**Hand-over: three-phase open line reactor for small drives**

The customer builds control cabinets with 2 hp variable frequency drives. The drives draw current in sharp pulses, which heats the supply transformer, and spikes on the supply trip them. He wants a line reactor ahead of each drive: three equal chokes, one per phase, in one unit without a case. We expect 20,000 a year. It is a cheap product, and price decides the order.

**Electrical**
- 240 V, 60 Hz, 7.5 A per phase without a break, in cabinet air up to 50 °C.
- 5% impedance, within 10%. At 150% current, at least 85% of the inductance must remain.
- No more than 25 W of heat.
- 2.5 kV insulation test. Exposed metalwork is earthed through the panel.

**Fitting**
- The panels are already drilled for two M6 screws on 130 mm centres.
- It may cover 160 x 65 mm of panel, stand 135 mm off it and weigh 1.5 kg.
- The cabinet stays closed, so open coils are accepted. The standard test finger must still not reach live metal through the wire openings.

**Wiring**
- Three supply wires and three drive wires, 22 to 12 AWG, run along the panel. The fitter strips them and pushes them in straight, with no crimped ends.
- He faces the panel and tightens with a 4 x 0.8 flat screwdriver to 1 N m. Today he sometimes pushes a thin wire past the grip, and that must not be possible.
- A wire may be tugged with 60 N, and the screwdriver pushes with 50 N.

**Noise**
- His present reactors work loose and buzz. Ours must stay tight.

**Our side**
We are a coil winder with our own press shop and moulding shop. The assembly line has no welding, and the toolroom can look after only one mould with side slides for this product.

## Design

**What the numbers ask for**

Phase voltage is 240/√3 = 139 V. Five per cent of that at 7.5 A is 0.92 ohm, or 2.45 mH at 60 Hz. The worst mechanical load is the 60 N tug, because it acts at the terminals, far off the panel.

**One core or three**

1. *One three-leg core.* The three phase currents sum to zero, so the fluxes do too, and no return leg is needed. Three separate shell cores with the same 16 mm leg and winding room would each be 16 + 2 x 10.5 + 2 x 8 = 53 mm wide. That makes 159 mm in a row, with no room for feet in 160. Their six extra limbs would add about 380 g, of which thinner yokes give back 170 g at most, so the mass would pass 1.5 kg.

2. *Legs 16 x 23 mm, 62 turns.* Peak flux density is 2.45 mH x 10.6 A / (62 x 368 mm²) = 1.14 T, and 1.7 T at 150% current. The yokes are 19.5 mm high, so they run at 0.94 T.

3. *A 1.05 mm gap over each leg,* held by an aramid paper spacer. The plain gap gives 62² x µ0 x 368/1.05 = 1.7 mH. Fringing and leakage should bring it to about 2.43 mH, an estimate to be tested.

4. *Two layers of 1.25 mm wire.* Start and finish then both lie at the terminal end. One layer would need 63 x 1.35 = 85 mm of height and take the unit past 135 mm. Three layers would finish at the panel end. Neighbouring coils stand 12 mm apart, which lets air through.

**Holding a gapped core tight without welding**

5. *A strap over the core, hooked to the base.* Bolts along the legs lose: each needs a 4.5 mm hole drilled through 84 mm of finished stack, which smears the sheets into contact. A strap outside the coils would overhang the yoke by about 11 mm at each end and pull inwards as well as down. So the strap runs through the bores of the outer bobbins, flat against the legs.

6. *Stainless 304, 22 x 0.6 mm, half hard.* It bridges the outer gaps but not the middle one, so a magnetic strap would unbalance the phases.

7. *Spring shoulders.* The upper yoke has a 6 x 1.5 mm chamfer at each end, and the strap bends over it as a leaf spring. Drawn down by 0.2 mm, each shoulder should pull about 250 N. Two tabs on the base pass through windows in the strap. Folding them down from 85 to 50 degrees draws it tight. Varnish then bonds core and coils.

8. *Base of 2 mm S235, hat-shaped,* 143 x 24 mm, with 7 mm holes on 130 mm centres. Its 19.5 mm height gives the strap's ends room below the core.

**Six grips that a thin wire should not miss**

9. *Rising cage clamps.* Wire under a screw head must be looped, and the fitter pushes it in straight. A screw tip bearing on the wire cuts thin strands. Here the screw stands on a fixed brass bar and lifts a steel cage, which presses the wire up against the bar. At 1 N m and a friction of 0.15 the force is 1,000 / (0.10 + 0.15 x 2.8) = about 1,900 N. It closes through screw, bar, wire and cage, so the plastic does not carry it.

10. *The opening aims the wire.* Each mouth narrows to a throat 4.6 x 2.7 mm whose top is level with the bar's underside. A shut cage leaves 0.5 mm of the throat uncovered as drawn, less than a 22 AWG wire (0.64 mm). But play of 0.1 mm at the housing's keys and 0.05 at the bar's peg can make that 0.65, so the throat must be cut to about 2.5 mm high. The bar is 6.2 mm wide in a cage 6.6 mm wide inside, so at most 0.4 mm is free beside it. With a 5.8 mm bar that could reach 0.7, with cage and bar both off centre, and let this wire past. The bar's upper and lower edges are bevelled by 0.2 mm where they meet the cage's bends. With square edges the clamp would open only 2.7 mm and shut only to 0.4.

11. *A block in two halves, on the face of the upper yoke.* The seam runs through the screw axes, so every pocket opens at the seam and both moulds pull straight. That leaves the one mould with slides for the bobbin. The rear half, the carrier, holds the bars. The front half, the housing, closes the clamps in.

**Making**

- Base, strap, bars and cages: progressive dies. One thickness each; the cage laps twice under its screw to gain thread length, and the bars' bevels are coined.
- E and I stacks: 0.35 mm grain-oriented sheets, blanked and interlocked in the die.
- Bobbin in PBT-GF30 V0, housing and carrier in PA6-GF30 V0: injection moulded, with draft and even walls.
- Clamp screws: cold headed, thread rolled, hardened.
- Windings: wound on the bobbin, dipped and baked.
- Spacers and label: steel-rule die.
- Bought: two 2.9 x 9.5 and two 3.5 x 32 tapping screws.

**Assembly**

1. Put the three wound bobbins on the E stack; add spacers and I stack.
2. Push the strap down through the outer bores. Spring its ends out, bring the base up and press the tabs down to a set force.
3. Measure inductance, dip and bake. Keep the pads bare, since they earth the unit.
4. Heat-stake the six bars on the carrier. Screw it to the yoke from behind.
5. Solder the six leads into the bars' forks from the open side.
6. Hang cages and screws on the bars, fit the housing and drive its two screws from behind, above the core.
7. Test, then stick on the label.

**Check against the brief**

| Target | Verdict |
|---|---|
| 7.5 A in 50 °C air | To be tested. 6.1 A/mm² in the wire; estimated rise 60 K |
| 5% impedance within 10% | To be tested; estimate 2.43 mH |
| 85% inductance at 150% | To be tested; estimate 95% |
| 25 W | Likely, but not shown: 19 W, about 21 W with the copper hot in 50 °C air, of which 3 x 7.5² x 0.116 ohm = 19.6 W is copper. The drive's current pulses add core loss, to be measured |
| 2.5 kV; earthing | To be tested; the housing's two screws are not earthed and need not be, as they are small and plastic walls part them from live metal |
| M6 on 130 mm | Met |
| 160 x 65 x 135 mm | Met: 143 x 58 x 118.5 |
| 1.5 kg | Met: 1.36 kg |
| 22 to 12 AWG | Met as drawn: clamps open 2.9 mm and shut to 0.2. This hangs on the bars' bevels, so it is to be tested on pressed parts |
| No thin wire past the grip | Not met at the worst play: at most 6.6 - 6.2 = 0.4 mm is free beside the bar, but 0.5 + 0.1 + 0.05 = 0.65 below the shut cage, against a 0.64 mm wire. The throat must be cut to about 2.5 mm high, see 10 |
| 4 x 0.8 screwdriver, 1 N m | Blade fits the 4.4 mm well and 0.95 mm slot; torque to be tested |
| Test finger | To be tested; it should stop 0.7 mm short |
| 60 N tug, 50 N push | Tug not met by the warm strap alone, see below; push to be tested |
| No buzz | To be tested |
| Low price | Not costed; to be worked out for 20,000 a year before release |
| No welding, one mould with slides | Met |

**Weak spots**

- *Feet.* The tug twists each foot with 60 x 104.5 / 2 = 3.1 N m. In a 24 x 2 mm strip that is about 98 MPa of shear, 0.7 of yield. A sideways shove of about 83 N on the block would start to bend them, which is to be tested.
- *Strap preload.* The tug tips the core with 60 x 85 = 5.1 N m. Two shoulders at 250 N hold 500 x 11.5 = 5.75 N m cold. Heat takes back about 0.03 of the 0.2 mm, which leaves 4.9 N m, a miss in a warm unit unless the varnish carries the rest, and nothing shows yet that it does. As a plain cantilever a shoulder reaches 1.5 x 193,000 x 0.6 x 0.2 / 6² = 965 MPa, above half-hard yield, so it takes some set when first drawn. The strap must be made about 1 mm thick and its shoulders about 9 mm long, to hold 5.1 N m warm without yielding: at the same 0.2 mm the formula then gives 715 MPa. The preload that remains must be measured.
- *Clamps forced past open.* At 1 N m the screw head pushes an estimated 1,000 N on 17 mm² of nylon roof, 59 MPa. It should survive this as a mistake, not as a habit. Repeated forcing, which the brief does not ask for, would need a wider screw head.
- *Open coils.* The unit is safe only in a closed cabinet, and faults are left to the fuse upstream.

design.py (build123d, millimetres) builds the pieces and their assembly, and ends with product, the parts list, where each made piece names the folder of its shop programs. Its other words: bodies: what moves as one, the first standing still; joins: how the copies of a body hold; joints: a tree, each at 0 in the pose drawn; holds_by: the pair that keeps a setting, or hand, or load; flexible: thin and springy; stops: copies that meet at the end of a range; couples: gears, screws, belts and cables; order: each copy with the way it comes from, and how far; show: about six seconds of the product at work; stands: false if it is held, hung or bolted down; mounted: what a wall, door or bench holds; set: formed after fitting; in_place: wound, tied or threaded where it sits; yearly: how many are made in a year; spec: the ratings, loads, sizes and flows of such a product; tools: tool points with their payload; harnesses: wires and cables with their ends, holds and runs, cut to length.

FILE: design.py
"""Three-phase open line reactor: 240 V, 60 Hz, 7.5 A, 2.45 mH a phase (5% impedance)."""
from math import cos, dist, radians, sin, sqrt, tan

from build123d import *


DRAFT, FINE_DRAFT, PLAY, CORNER = 1, 0.6, 0.1, 0.5
UP, DOWN = (Align.CENTER, Align.MIN), (Align.CENTER, Align.MAX)

CORE_L, STACK, YOKE, LEG_H, CORE_HOLE, CORE_HOLE_X = 90, 23, 19.5, 45, 5, 40
LEG_W, SHEET, GAP, SPACER_R = 16, 0.35, 1.05, 1
LEG_PITCH = (CORE_L - LEG_W) / 2

# Base: sits on the panel with two M6 screws on 130 centres
BASE_L, BASE_W, BASE_H, BASE_T, BASE_BEND, PAD_R = 143, 24, 19.5, 2, 1.6, 3
FIX_HOLE, FIX_PITCH = 7, 130
TAB_W, TAB_ROOT, TAB_L, TAB_BEND, TAB_ANGLE = 8, 13.6, 4.5, 0.5, 50
TAB_OPEN = 85  # the tabs as stamped, 1 clear of the windows' edges, before they are pressed down to draw the strap tight
PILOT = 4  # die pilot in the middle of base and strap
YOKE_TOP = BASE_H + YOKE
I_Z = YOKE_TOP + LEG_H + GAP
CORE_TOP = I_Z + YOKE

# Strap, half hard: its ends spring over the tabs, and the lower edge of each window bears on the underside of a tab.
# Its shoulders overhang the yoke as leaf springs: drawn down by 0.2 they pull 250 N each, and heat takes 0.03 of that back.
STRAP_W, STRAP_T, STRAP_BEND = 22, 0.6, 1.2
SHOULDER_L, SHOULDER_H, PRELOAD = 6, 1.5, 0.2
STRAP_END, TIP_W, TIP_H, TIP_R = 5.5, 13, 5.5, 3
WINDOW_W, WINDOW_TOP, WINDOW_R = 9.5, 17, 0.5
WINDOW_Z = TAB_ROOT + PRELOAD - BASE_T / 2 / sin(radians(TAB_ANGLE)) - (BASE_T / 2 + STRAP_T) / tan(radians(TAB_ANGLE))

# Bobbin: the bore takes a leg and the strap, with 0.4 to spare; the wall keeps 0.95 at its thinnest, round the corners too
BORE_X, BORE_Y, TUBE_T = LEG_W + STRAP_T + 4 * PLAY, STACK + 4 * PLAY, 1.3
TUBE_R = CORNER + TUBE_T
BOBBIN_H, FLANGE_X, FLANGE_Y, FLANGE_T = 45.8, 37, 38.5, 1.2
RIB_X, RIB_W, RIB_H, RIB_SLOPE = 10.5, 4.2, 2.6, 30
LEAD_X, LEAD_SLOT, LEAD_SLACK, DAM_T, DAM_H = 4, 3, 5, 0.9, 3.6
TUBE_X, TUBE_Y = BORE_X + 2 * TUBE_T, BORE_Y + 2 * TUBE_T
COIL_PITCH = LEG_PITCH + STRAP_T / 2
COILS = [-COIL_PITCH, 0, COIL_PITCH]
COIL_Z = YOKE_TOP + BOBBIN_H / 2

# Winding: two layers, so that start and finish both lie under the block
VOLTS, AMPS, HZ = 240, 7.5, 60
WIRE, TURN_PITCH, LAYER_TURNS, LAYERS, BUILD, CROWN = 1.25, 1.35, 31, 2, 2.75, 0.4
COIL_H = (LAYER_TURNS + 1) * TURN_PITCH  # a layer climbs by one pitch more than it has turns

LABEL_L, LABEL_H, LABEL_T, LABEL_R = 50, 16.5, 0.1, 1.5

# Terminal block. Its origin lies on the seam, level with the underside of the current bars.
BLOCK_Y, BLOCK_Z = -23.5, 104.5
BLOCK_L, BLOCK_H, BLOCK_TOP, EDGE_R = 116.5, 38, 14, 1
FACE, SKIRT, LEDGE_Z, WALL = 8, 12.5, -9.5, 2.2
PAIR_PITCH, POLE_PITCH = 39.6, 14.4
PAIRS = [-PAIR_PITCH, 0, PAIR_PITCH]
POLES = [x + side * POLE_PITCH / 2 for x in PAIRS for side in (-1, 1)]
BAYS = [-PAIR_PITCH / 2, PAIR_PITCH / 2]
MOUTH_W, MOUTH_H, MOUTH_DEPTH = 12.6, 6.3, 3
# Each mouth funnels 22 to 12 AWG into a throat that ends at the bar's underside. The shut cage covers it but for 0.5, and no finger passes.
THROAT_W, THROAT_H = 4.6, 2.7
RECESS_W, RECESS_H, RECESS_Z, RECESS_DEPTH = 9, 4.8, 9.2, 2.8
BARRIER_T, BARRIER_H, BARRIER_Z, BARRIER_OUT, BARRIER_R = 2.5, 16, 0.2, 7, 2
LOOP_PITCH, LOOP_Z, LOOP_LINE, LOOP_OUT = 4.2, 3.8, 0.6, 0.3

# Rising-cage clamp, M3.5 x 0.6: 1 N m gives 1900 N on the wire. Cage and screw float on the fixed bar, so that this force stays in the metal.
BAR_W, BAR_T, BAR_BEND, BAR_EDGE = 6.2, 1, 0.8, 0.2  # so wide that no 22 AWG wire slips in beside it
TAG_Z, TAG_END, FORK_Y, FORK_W = -12.5, -5.5, -3.5, 1.5
PEG, PEG_HOLE, PEG_Z, STAKE_D, STAKE_H = 2, 2.1, -7.5, 3.5, 1
CAGE_W, CAGE_L, CAGE_T, CAGE_BEND = 10.6, 8, 2, 1
CAGE_ROOM, CAGE_LAP, LAP_GAP = 4.1, 2.55, 0.05
OPENING, AJAR = 2.9, 1.6  # room under the bar: fully open, and as it stands
NIP = CAGE_BEND - sqrt(CAGE_BEND ** 2 - (BAR_W / 2 - BAR_EDGE - CAGE_W / 2 + CAGE_T + CAGE_BEND) ** 2)  # and when its edges meet the cage's bends
THREAD, PITCH, NECK, NECK_L, SHANK = 3.5, 0.6, 3.1, 0.9, 8.2
HEAD_D, HEAD_H, HEAD_R, SLOT_W, SLOT_H, WELL = 7, 1.8, 0.2, 0.95, 0.9, 4.4  # for a 4 x 0.8 screwdriver
# Forced open with 1 N m, the screw pushes 1000 N: its head on 17 mm2 of a roof 2.8 thick, the cage into a cradle next to the walls.
WEB, FLOOR_T, CRADLE, POCKET_ROOF, CORING = 2, 2.5, 30, 8.2, 3.2
HEAD_Z = BAR_T + SHANK
POCKET_W, POCKET_DEPTH, POCKET_FLOOR = CAGE_W + 4 * PLAY, CAGE_L / 2 + 2 * PLAY, -OPENING - CAGE_T - 3 * PLAY
BAR_BACK = CAGE_L / 2 + BAR_BEND + BAR_T

# Carrier: the rear half of the block. Two screws draw it against the upper yoke, and two more hold the housing on it.
HOOD, HOOD_Z = 10, 5.2
BACK = BAR_BACK + WEB
KEY_T, KEY_L, KEY_H, KEY_SLOPE = 1.2, 12, 4.5, 2
BOSS_D, BOSS_Z, BOSS_PILOT = 6.2, 7, 2.4
POST_D, POST_PILOT, POST_RIB_T, POST_RIB_L, YOKE_HOLE = 7.4, 3, 1.6, 12, 4
BLOCK_SCREW, MOUNT_SCREW = (2.9, 9.5, 5.5, 2.4), (3.5, 32, 6.6, 2.9)  # thread, length, head across and high
MOUNTS, MOUNT_Z = [-PAIR_PITCH, PAIR_PITCH], I_Z + YOKE / 2
YOKE_FRONT = -STACK / 2 - BLOCK_Y
CARRIER_BOTTOM = YOKE_TOP + BOBBIN_H + RIB_H + 3 * PLAY - BLOCK_Z


def rear(y):
    """An upright sketch plane at y that faces the rear."""
    return Plane((0, y, 0), x_dir=(-1, 0, 0), z_dir=(0, 1, 0))


def strip(points, radius, thickness):
    """The section of a bent strip, from the corners of its middle line."""
    with BuildSketch() as section:
        with BuildLine():
            FilletPolyline(*points, radius=radius + thickness / 2)
        trace(line_width=thickness)
    return section.sketch


def make_base(angle=TAB_ANGLE):
    x, top, pad = (CORE_L - BASE_T) / 2, BASE_H - BASE_T / 2, BASE_T / 2
    tip = (x + TAB_L * sin(radians(angle)), TAB_ROOT - TAB_L * cos(radians(angle)))
    with BuildPart() as base:
        with BuildSketch(Plane.XZ):
            add(strip([(-BASE_L / 2, pad), (-x, pad), (-x, top), (x, top), (x, pad), (BASE_L / 2, pad)], BASE_BEND, BASE_T))
        extrude(amount=BASE_W / 2, both=True)
        ends = base.edges().filter_by(Axis.Z).group_by(Axis.X)
        fillet(ends[0] + ends[-1], PAD_R)
        with Locations((-FIX_PITCH / 2, 0), (FIX_PITCH / 2, 0)):
            Hole(FIX_HOLE / 2)
        Hole(PILOT / 2)
        with Locations((0, 0, TAB_ROOT - TAB_L / 2)):  # a tab is lanced out of each upright
            Box(BASE_L, TAB_W, TAB_L, mode=Mode.SUBTRACT)
        with BuildSketch(Plane.XZ):
            add(strip([(x, TAB_ROOT + BASE_T), (x, TAB_ROOT), tip], TAB_BEND, BASE_T))
            mirror(about=Plane.YZ)
        extrude(amount=TAB_W / 2, both=True)
    return base.part


def make_strap():
    x, top = (CORE_L + STRAP_T) / 2, CORE_TOP + STRAP_T / 2
    with BuildPart() as strap:
        with BuildSketch(Plane.XZ):
            add(strip([(-x, STRAP_END), (-x, top), (x, top), (x, STRAP_END)], STRAP_BEND, STRAP_T))
        extrude(amount=STRAP_W / 2, both=True)
        with BuildSketch(Plane.YZ) as side:
            half = [(TIP_W / 2, STRAP_END), (STRAP_W / 2, STRAP_END + TIP_H), (STRAP_W / 2, top + STRAP_T)]
            Polygon(*half, *[(-y, z) for y, z in reversed(half)], align=None)
            fillet(side.vertices().sort_by(Axis.Y)[:4], TIP_R)
            with Locations((0, (WINDOW_Z + WINDOW_TOP) / 2)):
                RectangleRounded(WINDOW_W, WINDOW_TOP - WINDOW_Z, WINDOW_R, mode=Mode.SUBTRACT)
        extrude(amount=CORE_L, both=True, mode=Mode.INTERSECT)
        Hole(PILOT / 2)
    return strap.part


def make_e_stack():
    with BuildPart() as stack:
        with BuildSketch(Plane.XZ):
            Rectangle(CORE_L, YOKE, align=UP)
            with GridLocations(LEG_PITCH, 0, 3, 1):
                Rectangle(LEG_W, YOKE + LEG_H, align=UP)
            with Locations((-CORE_HOLE_X, YOKE / 2), (CORE_HOLE_X, YOKE / 2)):
                Circle(CORE_HOLE / 2, mode=Mode.SUBTRACT)
        extrude(amount=STACK / 2, both=True)
    return stack.part


def make_i_stack():
    with BuildPart() as stack:
        with BuildSketch(Plane.XZ) as sheet:
            Rectangle(CORE_L, YOKE, align=UP)
            top = sheet.edges().sort_by(Axis.Y)[-1]
            chamfer(top.vertices(), SHOULDER_L, SHOULDER_H, reference=top)  # room for the strap's shoulders to spring
            with Locations(*[(x, MOUNT_Z - I_Z) for x in MOUNTS]):
                Circle(YOKE_HOLE / 2, mode=Mode.SUBTRACT)  # for the screws of the block
        extrude(amount=STACK / 2, both=True)
    return stack.part


def make_spacer():
    with BuildPart() as spacer:
        with BuildSketch():
            RectangleRounded(LEG_W, STACK, SPACER_R)
        extrude(amount=GAP)
    return spacer.part


def make_label():
    with BuildPart() as label:
        with BuildSketch():
            RectangleRounded(LABEL_L, LABEL_H, LABEL_R)
        extrude(amount=LABEL_T)
    return label.part


def make_bobbin():
    slope, top = tan(radians(FINE_DRAFT)), BOBBIN_H / 2
    x, y, lip = TUBE_X / 2 - slope * TUBE_Y / 2, TUBE_Y / 2, top - FLANGE_T + slope * FLANGE_Y / 2
    rib_l = (FLANGE_Y - BORE_Y) / 2 - 2 * PLAY
    with BuildPart() as bobbin:
        with BuildSketch() as tube:
            Polygon((TUBE_X / 2, 0), (x, y), (-x, y), (-TUBE_X / 2, 0), (-x, -y), (x, -y), align=None)
            fillet([v for v in tube.vertices() if abs(v.Y) > 1], TUBE_R)
        extrude(amount=top)
        with BuildSketch(Plane.YZ):
            Polygon((0, top - FLANGE_T), (FLANGE_Y / 2, lip), (FLANGE_Y / 2, top), (-FLANGE_Y / 2, top), (-FLANGE_Y / 2, lip), align=None)
        extrude(amount=FLANGE_X / 2, both=True)
        with BuildSketch(Plane.XY.offset(top)):  # ribs stiffen the flange and flank the yoke
            with GridLocations(2 * RIB_X, FLANGE_Y - rib_l - 2 * PLAY, 2, 2):
                Rectangle(RIB_W, rib_l)
        extrude(amount=RIB_H, taper=RIB_SLOPE)
        with BuildSketch():
            RectangleRounded(BORE_X, BORE_Y, CORNER)
        extrude(amount=top, taper=-FINE_DRAFT, mode=Mode.SUBTRACT)
        mirror(about=Plane.XY)
        with BuildSketch(Plane.XY.offset(top)):  # slots for start and finish
            with Locations((-LEAD_X, -FLANGE_Y / 2), (LEAD_X, -FLANGE_Y / 2)):
                SlotOverall(FLANGE_Y - TUBE_Y - 2 * PLAY, LEAD_SLOT, rotation=90)
        extrude(amount=-FLANGE_T, mode=Mode.SUBTRACT)
        with BuildSketch(Plane.XY.offset(top)), Locations((0, -TUBE_Y / 2)):  # a dam gives 5 mm of creepage from slots to yoke
            Rectangle(2 * RIB_X, DAM_T, align=UP)
        extrude(amount=DAM_H, taper=FINE_DRAFT)
    return bobbin.part


def make_winding():
    inner, groove, low = TUBE_X / 2, TUBE_X / 2 + BUILD - CROWN, -COIL_H / 2
    with BuildPart() as winding:
        with BuildSketch(mode=Mode.PRIVATE) as eye:
            RectangleRounded(TUBE_X, TUBE_Y, TUBE_R)
        with BuildSketch(Plane.XZ):
            with BuildLine():
                Polyline((groove, low), (inner, low), (inner, -low), (groove, -low))
                for turn in range(LAYER_TURNS + 1):  # the outer turns, drawn level
                    z = low + turn * TURN_PITCH
                    ThreePointArc((groove, z), (groove + CROWN, z + TURN_PITCH / 2), (groove, z + TURN_PITCH))
            make_face()
        sweep(path=eye.wire())
    return winding.part


def cells(plane, depth):
    # A block round the two clamps of each phase, cored between their screws' heads
    low, high = POCKET_FLOOR - FLOOR_T, BLOCK_TOP - WEB / 2
    with BuildPart() as blocks:
        with BuildSketch(plane), Locations(*[(x, low) for x in PAIRS]):
            RectangleRounded(POLE_PITCH + POCKET_W + 2 * WEB, high - low, CORNER, align=UP)
        extrude(amount=depth, taper=-DRAFT)
        with BuildSketch(plane), Locations(*[(x, BLOCK_TOP - WALL) for x in PAIRS]):
            RectangleRounded(CORING, BLOCK_TOP - WALL - HEAD_Z, CORNER, align=DOWN)
        extrude(amount=POCKET_DEPTH, taper=DRAFT, mode=Mode.SUBTRACT)
    return blocks.part


def clamp_room():
    # The rooms of a cage and of its screw's captive head, and the screwdriver's well; the seam halves them
    r, slope = CAGE_BEND + CAGE_T, tan(radians(CRADLE))
    rise = r - OPENING - CAGE_T - (r + PLAY) / cos(radians(CRADLE)) + (r + (POCKET_W - CAGE_W) / 2) * slope - POCKET_FLOOR
    with BuildPart() as room:
        with BuildSketch(Plane.XZ) as outline:
            with Locations((0, POCKET_FLOOR)):
                Rectangle(POCKET_W, POCKET_ROOF - POCKET_FLOOR, align=UP)
            floor = outline.edges().sort_by(Axis.Y)[0]
            chamfer(floor.vertices(), rise / slope, rise, reference=floor)  # the cradle, on which the cage's bends land
            with Locations((0, HEAD_Z + HEAD_H / 2)):
                Rectangle(HEAD_D + 6 * PLAY, HEAD_H + 4 * PLAY)
            fillet(outline.vertices(), CORNER / 2)
        extrude(amount=POCKET_DEPTH, taper=DRAFT, both=True)
        for d, low, high in ((THREAD + 4 * PLAY, 0, HEAD_Z), (WELL, HEAD_Z, BLOCK_TOP)):
            with Locations((0, 0, (low + high) / 2)):
                Cylinder(d / 2, high - low)
    return room.part


def entry():
    # A mouth that funnels down to its throat
    with BuildPart() as funnel:
        with BuildSketch(Plane.XZ.offset(FACE)):
            RectangleRounded(MOUTH_W, MOUTH_H, CORNER)
        with BuildSketch(Plane.XZ.offset(FACE - MOUTH_DEPTH)) as throat:
            RectangleRounded(THROAT_W, THROAT_H, CORNER, align=DOWN)
        loft()
        extrude(throat.sketch, amount=MOUTH_DEPTH - FACE)
    return funnel.part


def keys(play):
    # A tongue between the two cages of each phase leads the housing on and laps the seam
    with BuildPart() as tongues:
        with BuildSketch(Plane.XZ), Locations(*[(x, 0) for x in PAIRS]):
            Rectangle(KEY_T + 2 * play, KEY_L + 2 * play)
        extrude(amount=KEY_H + 2 * play, taper=KEY_SLOPE)
    return tongues.part


def make_housing():
    face = Plane.XZ.offset(FACE)
    with BuildPart() as housing:
        with BuildSketch(Plane.XZ), Locations((0, BLOCK_TOP)):
            Rectangle(BLOCK_L, BLOCK_H, align=DOWN)
        extrude(amount=SKIRT, taper=DRAFT)
        with BuildSketch(Plane.YZ):  # the face steps back over a 45 degree ledge
            Polygon((-FACE, BLOCK_TOP), (-SKIRT, BLOCK_TOP), (-SKIRT, LEDGE_Z - SKIRT + FACE), (-FACE, LEDGE_Z), align=None)
        extrude(amount=BLOCK_L, both=True, mode=Mode.SUBTRACT)
        rim = [e.center() for e in housing.edges() if e.center().Y < -PLAY and (abs(e.center().X) > PLAY or e.center().Z > 0)]
        offset(amount=-WALL, openings=housing.faces().sort_by(Axis.Y)[-1], kind=Kind.INTERSECTION)
        fillet([e for e in housing.edges() if e.center() in rim], EDGE_R)
        add(cells(Plane.XZ, FACE - WALL))
        with Locations(*[(x, 0) for x in POLES]):
            add(clamp_room(), mode=Mode.SUBTRACT)
            add(entry(), mode=Mode.SUBTRACT)
        add(keys(PLAY), mode=Mode.SUBTRACT)
        with BuildSketch(face), Locations(*[(x, RECESS_Z) for x in PAIRS]):
            RectangleRounded(RECESS_W, RECESS_H, CORNER)
        extrude(amount=-RECESS_DEPTH, taper=DRAFT, mode=Mode.SUBTRACT)
        with BuildSketch(face), Locations(*[(x, BARRIER_Z) for x in BAYS]):  # barriers between the phases
            Rectangle(BARRIER_T, BARRIER_H)
        extrude(amount=BARRIER_OUT, taper=DRAFT)
        fillet(housing.edges().group_by(Axis.Y)[0].filter_by(Axis.X), BARRIER_R)
        fillet(housing.edges().group_by(Axis.Y)[0].filter_by(Axis.Z), CORNER)
        with BuildSketch(face):  # four raised loops link the two ends of each coil
            with Locations(*[(x, LOOP_Z) for x in PAIRS]), GridLocations(LOOP_PITCH, 0, 4, 1):
                Circle((LOOP_PITCH + LOOP_LINE) / 2)
                Circle((LOOP_PITCH - LOOP_LINE) / 2, mode=Mode.SUBTRACT)
            split(bisect_by=Plane.ZX.offset(LOOP_Z))
        extrude(amount=LOOP_OUT)
        with BuildSketch(rear(BAR_BACK)), Locations(*[(x, BOSS_Z) for x in BAYS]):  # screw bosses
            Circle(BOSS_D / 2)
        extrude(amount=WALL - FACE - BAR_BACK, taper=-FINE_DRAFT)
        with Locations(rear(BAR_BACK)), Locations(*[(x, BOSS_Z) for x in BAYS]):
            Hole(BOSS_PILOT / 2, BLOCK_SCREW[1])
    return housing.part


def make_carrier(head_d=STAKE_D):
    posts = [(x, MOUNT_Z - BLOCK_Z) for x in MOUNTS]
    with BuildPart() as carrier:
        with BuildSketch(rear(0)), Locations((0, BLOCK_TOP)):
            RectangleRounded(BLOCK_L, BLOCK_TOP - CARRIER_BOTTOM, EDGE_R, align=DOWN)
        extrude(amount=HOOD, taper=DRAFT)
        with BuildSketch(rear(HOOD)):  # roof and cheeks stand on as a hood, hollow behind
            with Locations((0, BLOCK_TOP - WEB)):
                RectangleRounded(BLOCK_L - 2 * WEB, BLOCK_H, CORNER, align=DOWN)
            with Locations((0, HOOD_Z)):
                Rectangle(BLOCK_L, BLOCK_H, align=DOWN)
        extrude(amount=BACK - HOOD, mode=Mode.SUBTRACT)
        with BuildSketch(rear(0)), Locations((0, BLOCK_TOP - WEB)):  # open below for the leads
            RectangleRounded(BLOCK_L - 2 * WEB, BLOCK_H, CORNER, align=DOWN)
        extrude(amount=BAR_BACK, taper=DRAFT, mode=Mode.SUBTRACT)
        add(cells(rear(0), BAR_BACK))
        add(keys(0))
        with Locations(*[(x, 0) for x in POLES]):
            add(clamp_room(), mode=Mode.SUBTRACT)
        with BuildSketch(rear(BAR_BACK)), Locations(*[(x, BAR_T + 4 * PLAY) for x in POLES]):  # seats and pegs of the bars
            Rectangle(BAR_W + 2 * PLAY, -TAG_Z, align=DOWN)
        extrude(amount=-BAR_BACK, taper=-DRAFT, mode=Mode.SUBTRACT)
        with BuildSketch(rear(BAR_BACK)), Locations(*[(x, PEG_Z) for x in POLES]):
            Circle(PEG / 2)
        extrude(amount=-BAR_T)
        with BuildSketch(rear(BAR_BACK - BAR_T)), Locations(*[(x, PEG_Z) for x in POLES]):  # the pegs' ends, heat-staked over the bars
            Circle(head_d / 2)
        extrude(amount=-STAKE_H * (STAKE_D / head_d) ** 2)
        with BuildSketch(rear(BACK)), Locations(*posts):  # two ribbed posts stand on the yoke's face
            Circle(POST_D / 2)
            Rectangle(POST_RIB_T, POST_RIB_L)
        extrude(amount=YOKE_FRONT - BACK, taper=FINE_DRAFT)
        with BuildSketch(rear(BAR_BACK)), Locations(*posts):  # and go on inside, so that their screws end blind
            Circle(POST_D / 2)
        extrude(amount=-BAR_BACK, taper=FINE_DRAFT)
        with BuildSketch(rear(YOKE_FRONT)), Locations(*posts):
            Circle(POST_PILOT / 2)
        extrude(amount=WEB - YOKE_FRONT, taper=FINE_DRAFT, mode=Mode.SUBTRACT)
        with Locations(rear(BACK)), Locations(*[(x, BOSS_Z) for x in BAYS]):
            Hole(BLOCK_SCREW[0] / 2 + 2 * PLAY, WEB)
    return carrier.part


def make_bar():
    """A tongue in the cage, a leg on the carrier's peg and a forked solder tag."""
    leg, top, tag = BAR_BACK - BAR_T / 2, BAR_T / 2, TAG_Z + BAR_T / 2
    with BuildPart() as bar:
        with BuildSketch(Plane.YZ):
            add(strip([(-CAGE_L / 2, top), (leg, top), (leg, tag), (TAG_END, tag)], BAR_BEND, BAR_T))
        extrude(amount=BAR_W / 2, both=True)
        fillet([e for e in bar.edges().filter_by(Axis.Z) if e.center().Y < 0], BAR_T / 2)
        with BuildSketch(Plane.XZ), Locations((0, BAR_T / 2)), GridLocations(BAR_W + BAR_EDGE, BAR_T + BAR_EDGE, 2, 2):
            Rectangle(BAR_EDGE * sqrt(8), BAR_EDGE * sqrt(8), rotation=45)  # bevels make room for the cage's bends
        extrude(amount=POCKET_DEPTH, both=True, mode=Mode.SUBTRACT)
        with BuildSketch(Plane.XY.offset(TAG_Z)), Locations((0, TAG_END)):
            SlotCenterToCenter(2 * (FORK_Y - TAG_END), FORK_W, rotation=90)
        extrude(amount=BAR_T, mode=Mode.SUBTRACT)
        with Locations(rear(BAR_BACK)), Locations((0, PEG_Z)):
            Hole(PEG_HOLE / 2, BAR_T)
    return bar.part


def make_cage():
    """A folded loop whose two ends lap under the screw; its floor's top is z = 0."""
    x, floor, inner = (CAGE_W - CAGE_T) / 2, -CAGE_T / 2, CAGE_ROOM + CAGE_T / 2
    outer = inner + CAGE_T + LAP_GAP
    with BuildPart() as cage:
        with BuildSketch(Plane.XZ):
            add(strip([(CAGE_LAP, inner), (-x, inner), (-x, floor), (x, floor), (x, outer), (-x, outer)], CAGE_BEND, CAGE_T))
        extrude(amount=CAGE_L / 2, both=True)
        with Locations((0, 0, outer)):
            Hole(THREAD / 2, 2 * CAGE_T)
    return cage.part


def make_screw():
    """Slotted terminal screw; its tip is z = 0."""
    with BuildPart() as screw:
        with BuildSketch(Plane.XZ) as half:
            Polygon((0, 0), (THREAD / 2 - PITCH / 2, 0), (THREAD / 2, PITCH / 2), (THREAD / 2, SHANK - NECK_L), (NECK / 2, SHANK - NECK_L),
                    (NECK / 2, SHANK), (HEAD_D / 2, SHANK), (HEAD_D / 2, SHANK + HEAD_H), (0, SHANK + HEAD_H), align=None)
            fillet(half.vertices().group_by(Axis.X)[-1], HEAD_R)
        revolve(axis=Axis.Z)
        with Locations((0, 0, SHANK + HEAD_H)):
            Box(HEAD_D, SLOT_W, 2 * SLOT_H, mode=Mode.SUBTRACT)
    return screw.part


def make_tapping_screw(d, length, head_d, head_h):
    """Bought pan-head tapping screw."""
    with BuildPart() as screw:
        with BuildSketch(Plane.XZ) as half:
            Polygon((0, -length), (d / 2, -length), (d / 2, 0), (head_d / 2, 0), (head_d / 2, head_h), (0, head_h), align=None)
            fillet(half.vertices().group_by(Axis.Y)[-1].sort_by(Axis.X)[-1], head_h / 2)
        revolve(axis=Axis.Z)
    return screw.part


if __name__ == "__main__":
    bobbin, winding, spacer = make_bobbin(), make_winding(), make_spacer()
    bar, cage, screw = make_bar(), make_cage(), make_screw()
    block_screw, mount_screw = make_tapping_screw(*BLOCK_SCREW), make_tapping_screw(*MOUNT_SCREW)
    block = Location((0, BLOCK_Y, BLOCK_Z))
    assembly = Compound(children=[
        Location() * make_base(),  # Base-1
        Location((0, 0, BASE_H)) * make_e_stack(),  # E stack-1
        *[Location((x, 0, COIL_Z)) * bobbin for x in COILS],  # Bobbin
        *[Location((x, 0, COIL_Z)) * winding for x in COILS],  # Winding
        *[Location((k * LEG_PITCH, 0, I_Z - GAP)) * spacer for k in (-1, 0, 1)],  # Gap spacer
        Location((0, 0, I_Z)) * make_i_stack(),  # I stack-1
        Location() * make_strap(),  # Strap-1
        block * make_carrier(),  # Terminal carrier-1
        *[block * Location((x, 0, 0)) * bar for x in POLES],  # Current bar
        *[block * Location((x, 0, -AJAR)) * cage for x in POLES],  # Cage
        *[block * Location((x, 0, BAR_T)) * screw for x in POLES],  # Clamp screw
        block * make_housing(),  # Terminal housing-1
        *[block * Location((x, BACK, BOSS_Z), (-90, 0, 0)) * block_screw for x in BAYS],  # Block screw
        *[Location((x, STACK / 2, MOUNT_Z), (-90, 0, 0)) * mount_screw for x in MOUNTS],  # Mount screw
        Location((0, -STACK / 2, BASE_H + LABEL_H / 2), (90, 0, 0)) * make_label(),  # Label-1
    ])

PHASES, TERMINALS = range(1, 4), range(1, 7)
TURN = PITCH / 360  # the cage's rise for a degree of the screw
OPEN, SHUT = (AJAR - OPENING) / TURN, (AJAR - NIP) / TURN


def lead(n):
    # The end of a winding leaves its layer through the flange's slot, hangs in a slack bow behind the skirt,
    # and is laid into the fork of terminal n from the front and soldered
    # It is the winding's own solid wire in a sleeve, bent by hand, not a stranded lead
    phase, start = (n + 1) // 2, n % 2
    x, depth = (-LEAD_X, TURN_PITCH / 2) if start else (LEAD_X, BUILD - TURN_PITCH / 2)
    coil, tag = [COILS[phase - 1] + x, -TUBE_Y / 2 - depth, COIL_Z + COIL_H / 2], [POLES[n - 1], BLOCK_Y + FORK_Y, BLOCK_Z + TAG_Z]
    return {"name": f"Lead {'ABC'[phase - 1]}{2 - start}", "after": "Mount screw-2",
            "ends": {"coil": {"on": f"Winding-{phase}", "by": "lead", "at": coil, "out": [0, -1, 0.4]},
                     "tag": {"on": f"Current bar-{n}", "by": "solder", "at": tag, "out": [0, -0.5, -1]}},
            "runs": [{"via": ["coil", round(dist(coil, tag) + LEAD_SLACK), "tag"], "dressed": True}],
            "wires": [[f"{'ABC'[phase - 1]}{2 - start}", "coil.1", "tag.1", "1.25 mm2 PTFE black", AMPS]]}


product = {
    "name": "Three-phase open line reactor",
    "yearly": 20000,
    "pieces": {
        # Coils, core, strap and base, but for its pads, are dipped in tan varnish as one; each coil and stack lists the dip for itself
        "Base": {"folder": "base", "material": "mild steel S235", "finish": "#a59a7c zinc steel", "set": True},
        "Strap": {"folder": "strap", "material": "stainless steel 304", "finish": "#9c8868 stainless steel", "flexible": True},  # non-magnetic, as it bridges the gaps
        "E stack": {"folder": "e_stack", "material": "grain-oriented electrical steel", "finish": "#6b665c steel"},
        "I stack": {"folder": "i_stack", "material": "grain-oriented electrical steel", "finish": "#6b665c steel"},
        "Gap spacer": {"folder": "spacer", "material": "aramid paper", "finish": "#e6dcb4 plastic"},
        "Bobbin": {"folder": "bobbin", "material": "PBT-GF30 V0", "finish": "#1e1b1d plastic"},
        "Winding": {"folder": "winding", "material": "copper winding", "finish": "#d2541e copper"},
        "Terminal housing": {"folder": "housing", "material": "PA6-GF30 V0", "finish": "#38383c plastic"},
        "Terminal carrier": {"folder": "carrier", "material": "PA6-GF30 V0", "finish": "#38383c plastic", "set": True},
        "Current bar": {"folder": "bar", "material": "brass C260", "finish": "tin"},
        "Cage": {"folder": "cage", "material": "steel DC01", "finish": "zinc steel", "threads": [
            {"male": False, "d": THREAD, "pitch": PITCH, "from": [0, 0, CAGE_ROOM], "to": [0, 0, CAGE_ROOM + 2 * CAGE_T + LAP_GAP]}]},
        "Clamp screw": {"folder": "screw", "material": "bolt steel 23MnB4", "finish": "zinc steel", "threads": [
            {"male": True, "d": THREAD, "pitch": PITCH, "from": [0, 0, 0], "to": [0, 0, SHANK - NECK_L]}]},
        "Block screw": {"bought": "TAPPING {}x{}".format(*BLOCK_SCREW)},
        "Mount screw": {"bought": "TAPPING {}x{}".format(*MOUNT_SCREW)},
        "Label": {"folder": "label", "material": "polyester film", "finish": "#cfc6ae plastic"},
    },
    "bodies": {"frame": [], **{f"screw {n}": [f"Clamp screw-{n}"] for n in TERMINALS}, **{f"cage {n}": [f"Cage-{n}"] for n in TERMINALS}},
    "joins": [
        # a fixture springs the strap's ends over the raised tabs; a press folds the tabs down on the windows' edges, to a set force
        ["Base-1", "Strap-1", "stake"],
        *[["Terminal carrier-1", f"Current bar-{n}", "stake"] for n in TERMINALS],
        ["Label-1", "E stack-1", "glue"],
        # no glue is laid here: the baked varnish bonds coils, core and base
        ["E stack-1", "Base-1", "glue"],
        *[[f"{a}-{n}", b, "glue"] for n in PHASES for a, b in (("Winding", f"Bobbin-{n}"), ("Bobbin", "E stack-1"), ("Gap spacer", "E stack-1"), ("Gap spacer", "I stack-1"))],
    ],
    "joints": [joint for n, x in zip(TERMINALS, POLES) for joint in (
        {"name": f"screw {n}", "type": "hinge", "on": "frame", "moves": f"screw {n}", "at": [x, BLOCK_Y, BLOCK_Z], "axis": [0, 0, -1],
         "range": [OPEN, SHUT], "holds_by": [f"Clamp screw-{n}", f"Cage-{n}"]},
        {"name": f"cage {n}", "type": "slide", "on": "frame", "moves": f"cage {n}", "at": [x, BLOCK_Y, BLOCK_Z], "axis": [0, 0, 1], "range": [AJAR - OPENING, AJAR - NIP]})],
    "couples": [{"follows": f"cage {n}", "drive": f"screw {n}", "ratio": TURN, "between": [f"Cage-{n}", f"Clamp screw-{n}"]} for n in TERMINALS],
    "stops": [{"joint": f"cage {n}", "at": at, "between": [f"Cage-{n}", other]}
              for n in TERMINALS for at, other in ((AJAR - OPENING, "Terminal housing-1"), (AJAR - NIP, f"Current bar-{n}"))],
    "harnesses": [lead(n) for n in TERMINALS],
    "order": [
        {"put": ["E stack-1"]},
        *[step for n in PHASES for step in (
            {"group": f"coil {n}", "steps": [{"put": [f"Bobbin-{n}"]}, {"put": [f"Winding-{n}"], "in_place": "wound"}]},
            {"put": [f"@coil {n}"], "from": [0, 0, 1], "travel": 55})],
        {"put": [f"Gap spacer-{n}" for n in PHASES], "from": [0, 0, 1], "travel": 10},
        {"put": ["I stack-1"], "from": [0, 0, 1], "travel": 10},
        {"put": ["Strap-1"], "from": [0, 0, 1], "travel": 105},
        {"put": ["Base-1"], "from": [0, 0, -1], "travel": 20},  # then the inductance is measured, and the whole is dipped and baked
        {"group": "terminals", "steps": [
            {"put": ["Terminal carrier-1"]},
            {"put": [f"Current bar-{n}" for n in TERMINALS], "from": [0, -1, 0], "travel": 15}]},
        {"put": ["@terminals"], "from": [0, -1, 0], "travel": 20},
        {"put": ["Mount screw-1", "Mount screw-2"], "from": [0, 1, 0], "travel": 35},  # then the leads are soldered
        *[step for n in TERMINALS for step in (  # the clamps are hung on the bars last, and shut in at once
            {"group": f"clamp {n}", "steps": [{"put": [f"Cage-{n}"]}, {"put": [f"Clamp screw-{n}"], "from": [0, 0, 1], "travel": 10}]},
            {"put": [f"@clamp {n}"], "from": [0, -1, 0], "travel": 15})],
        {"put": ["Terminal housing-1"], "from": [0, -1, 0], "travel": 15},
        {"put": ["Block screw-1", "Block screw-2"], "from": [0, 1, 0], "travel": 15},
        {"put": ["Label-1"], "from": [0, -1, 0], "travel": 10},
    ],
    "show": [{"move": {f"screw {n}": to for n in TERMINALS}, "seconds": seconds} for to, seconds in ((OPEN, 1.5), (SHUT, 3), (0, 1.5))],
    "stands": False, "mounted": ["Base-1"],  # in a closed cabinet, whose panel earths base, strap and core through the bare pads
    # 5 kA is the supply's prospective current: the branch fuse upstream clears it, the reactor doesn't carry it
    "spec": {"volts": VOLTS, "amps": AMPS, "hz": HZ, "ka": 5, "bil_kv": 4, "watts_lost": 19, "cooling": "AN", "ip": 0, "grams": 1360,
             "size": [BASE_L, 58, 118.5], "mates": [["Base-1", f"holes {FIX_PITCH}"]],
             "work": [{"drive": "screw 1", "by": "hand", "out": "cage 1", "travel": OPENING - NIP, "newtons": 1900}],  # with a screwdriver
             "loads": [{"joint": "screw 1", "newton_metres": 1}, {"on": "Terminal housing-1", "newtons": 60, "way": [0, -1, 0]},
                       {"on": "Terminal housing-1", "newtons": 50, "way": [0, 0, -1]}],
             "swap": {"pull": [0, 0, 1], "grip": "Strap-1", "release": "six clamp screws and two panel screws", "live": False, "tools": True}},
}
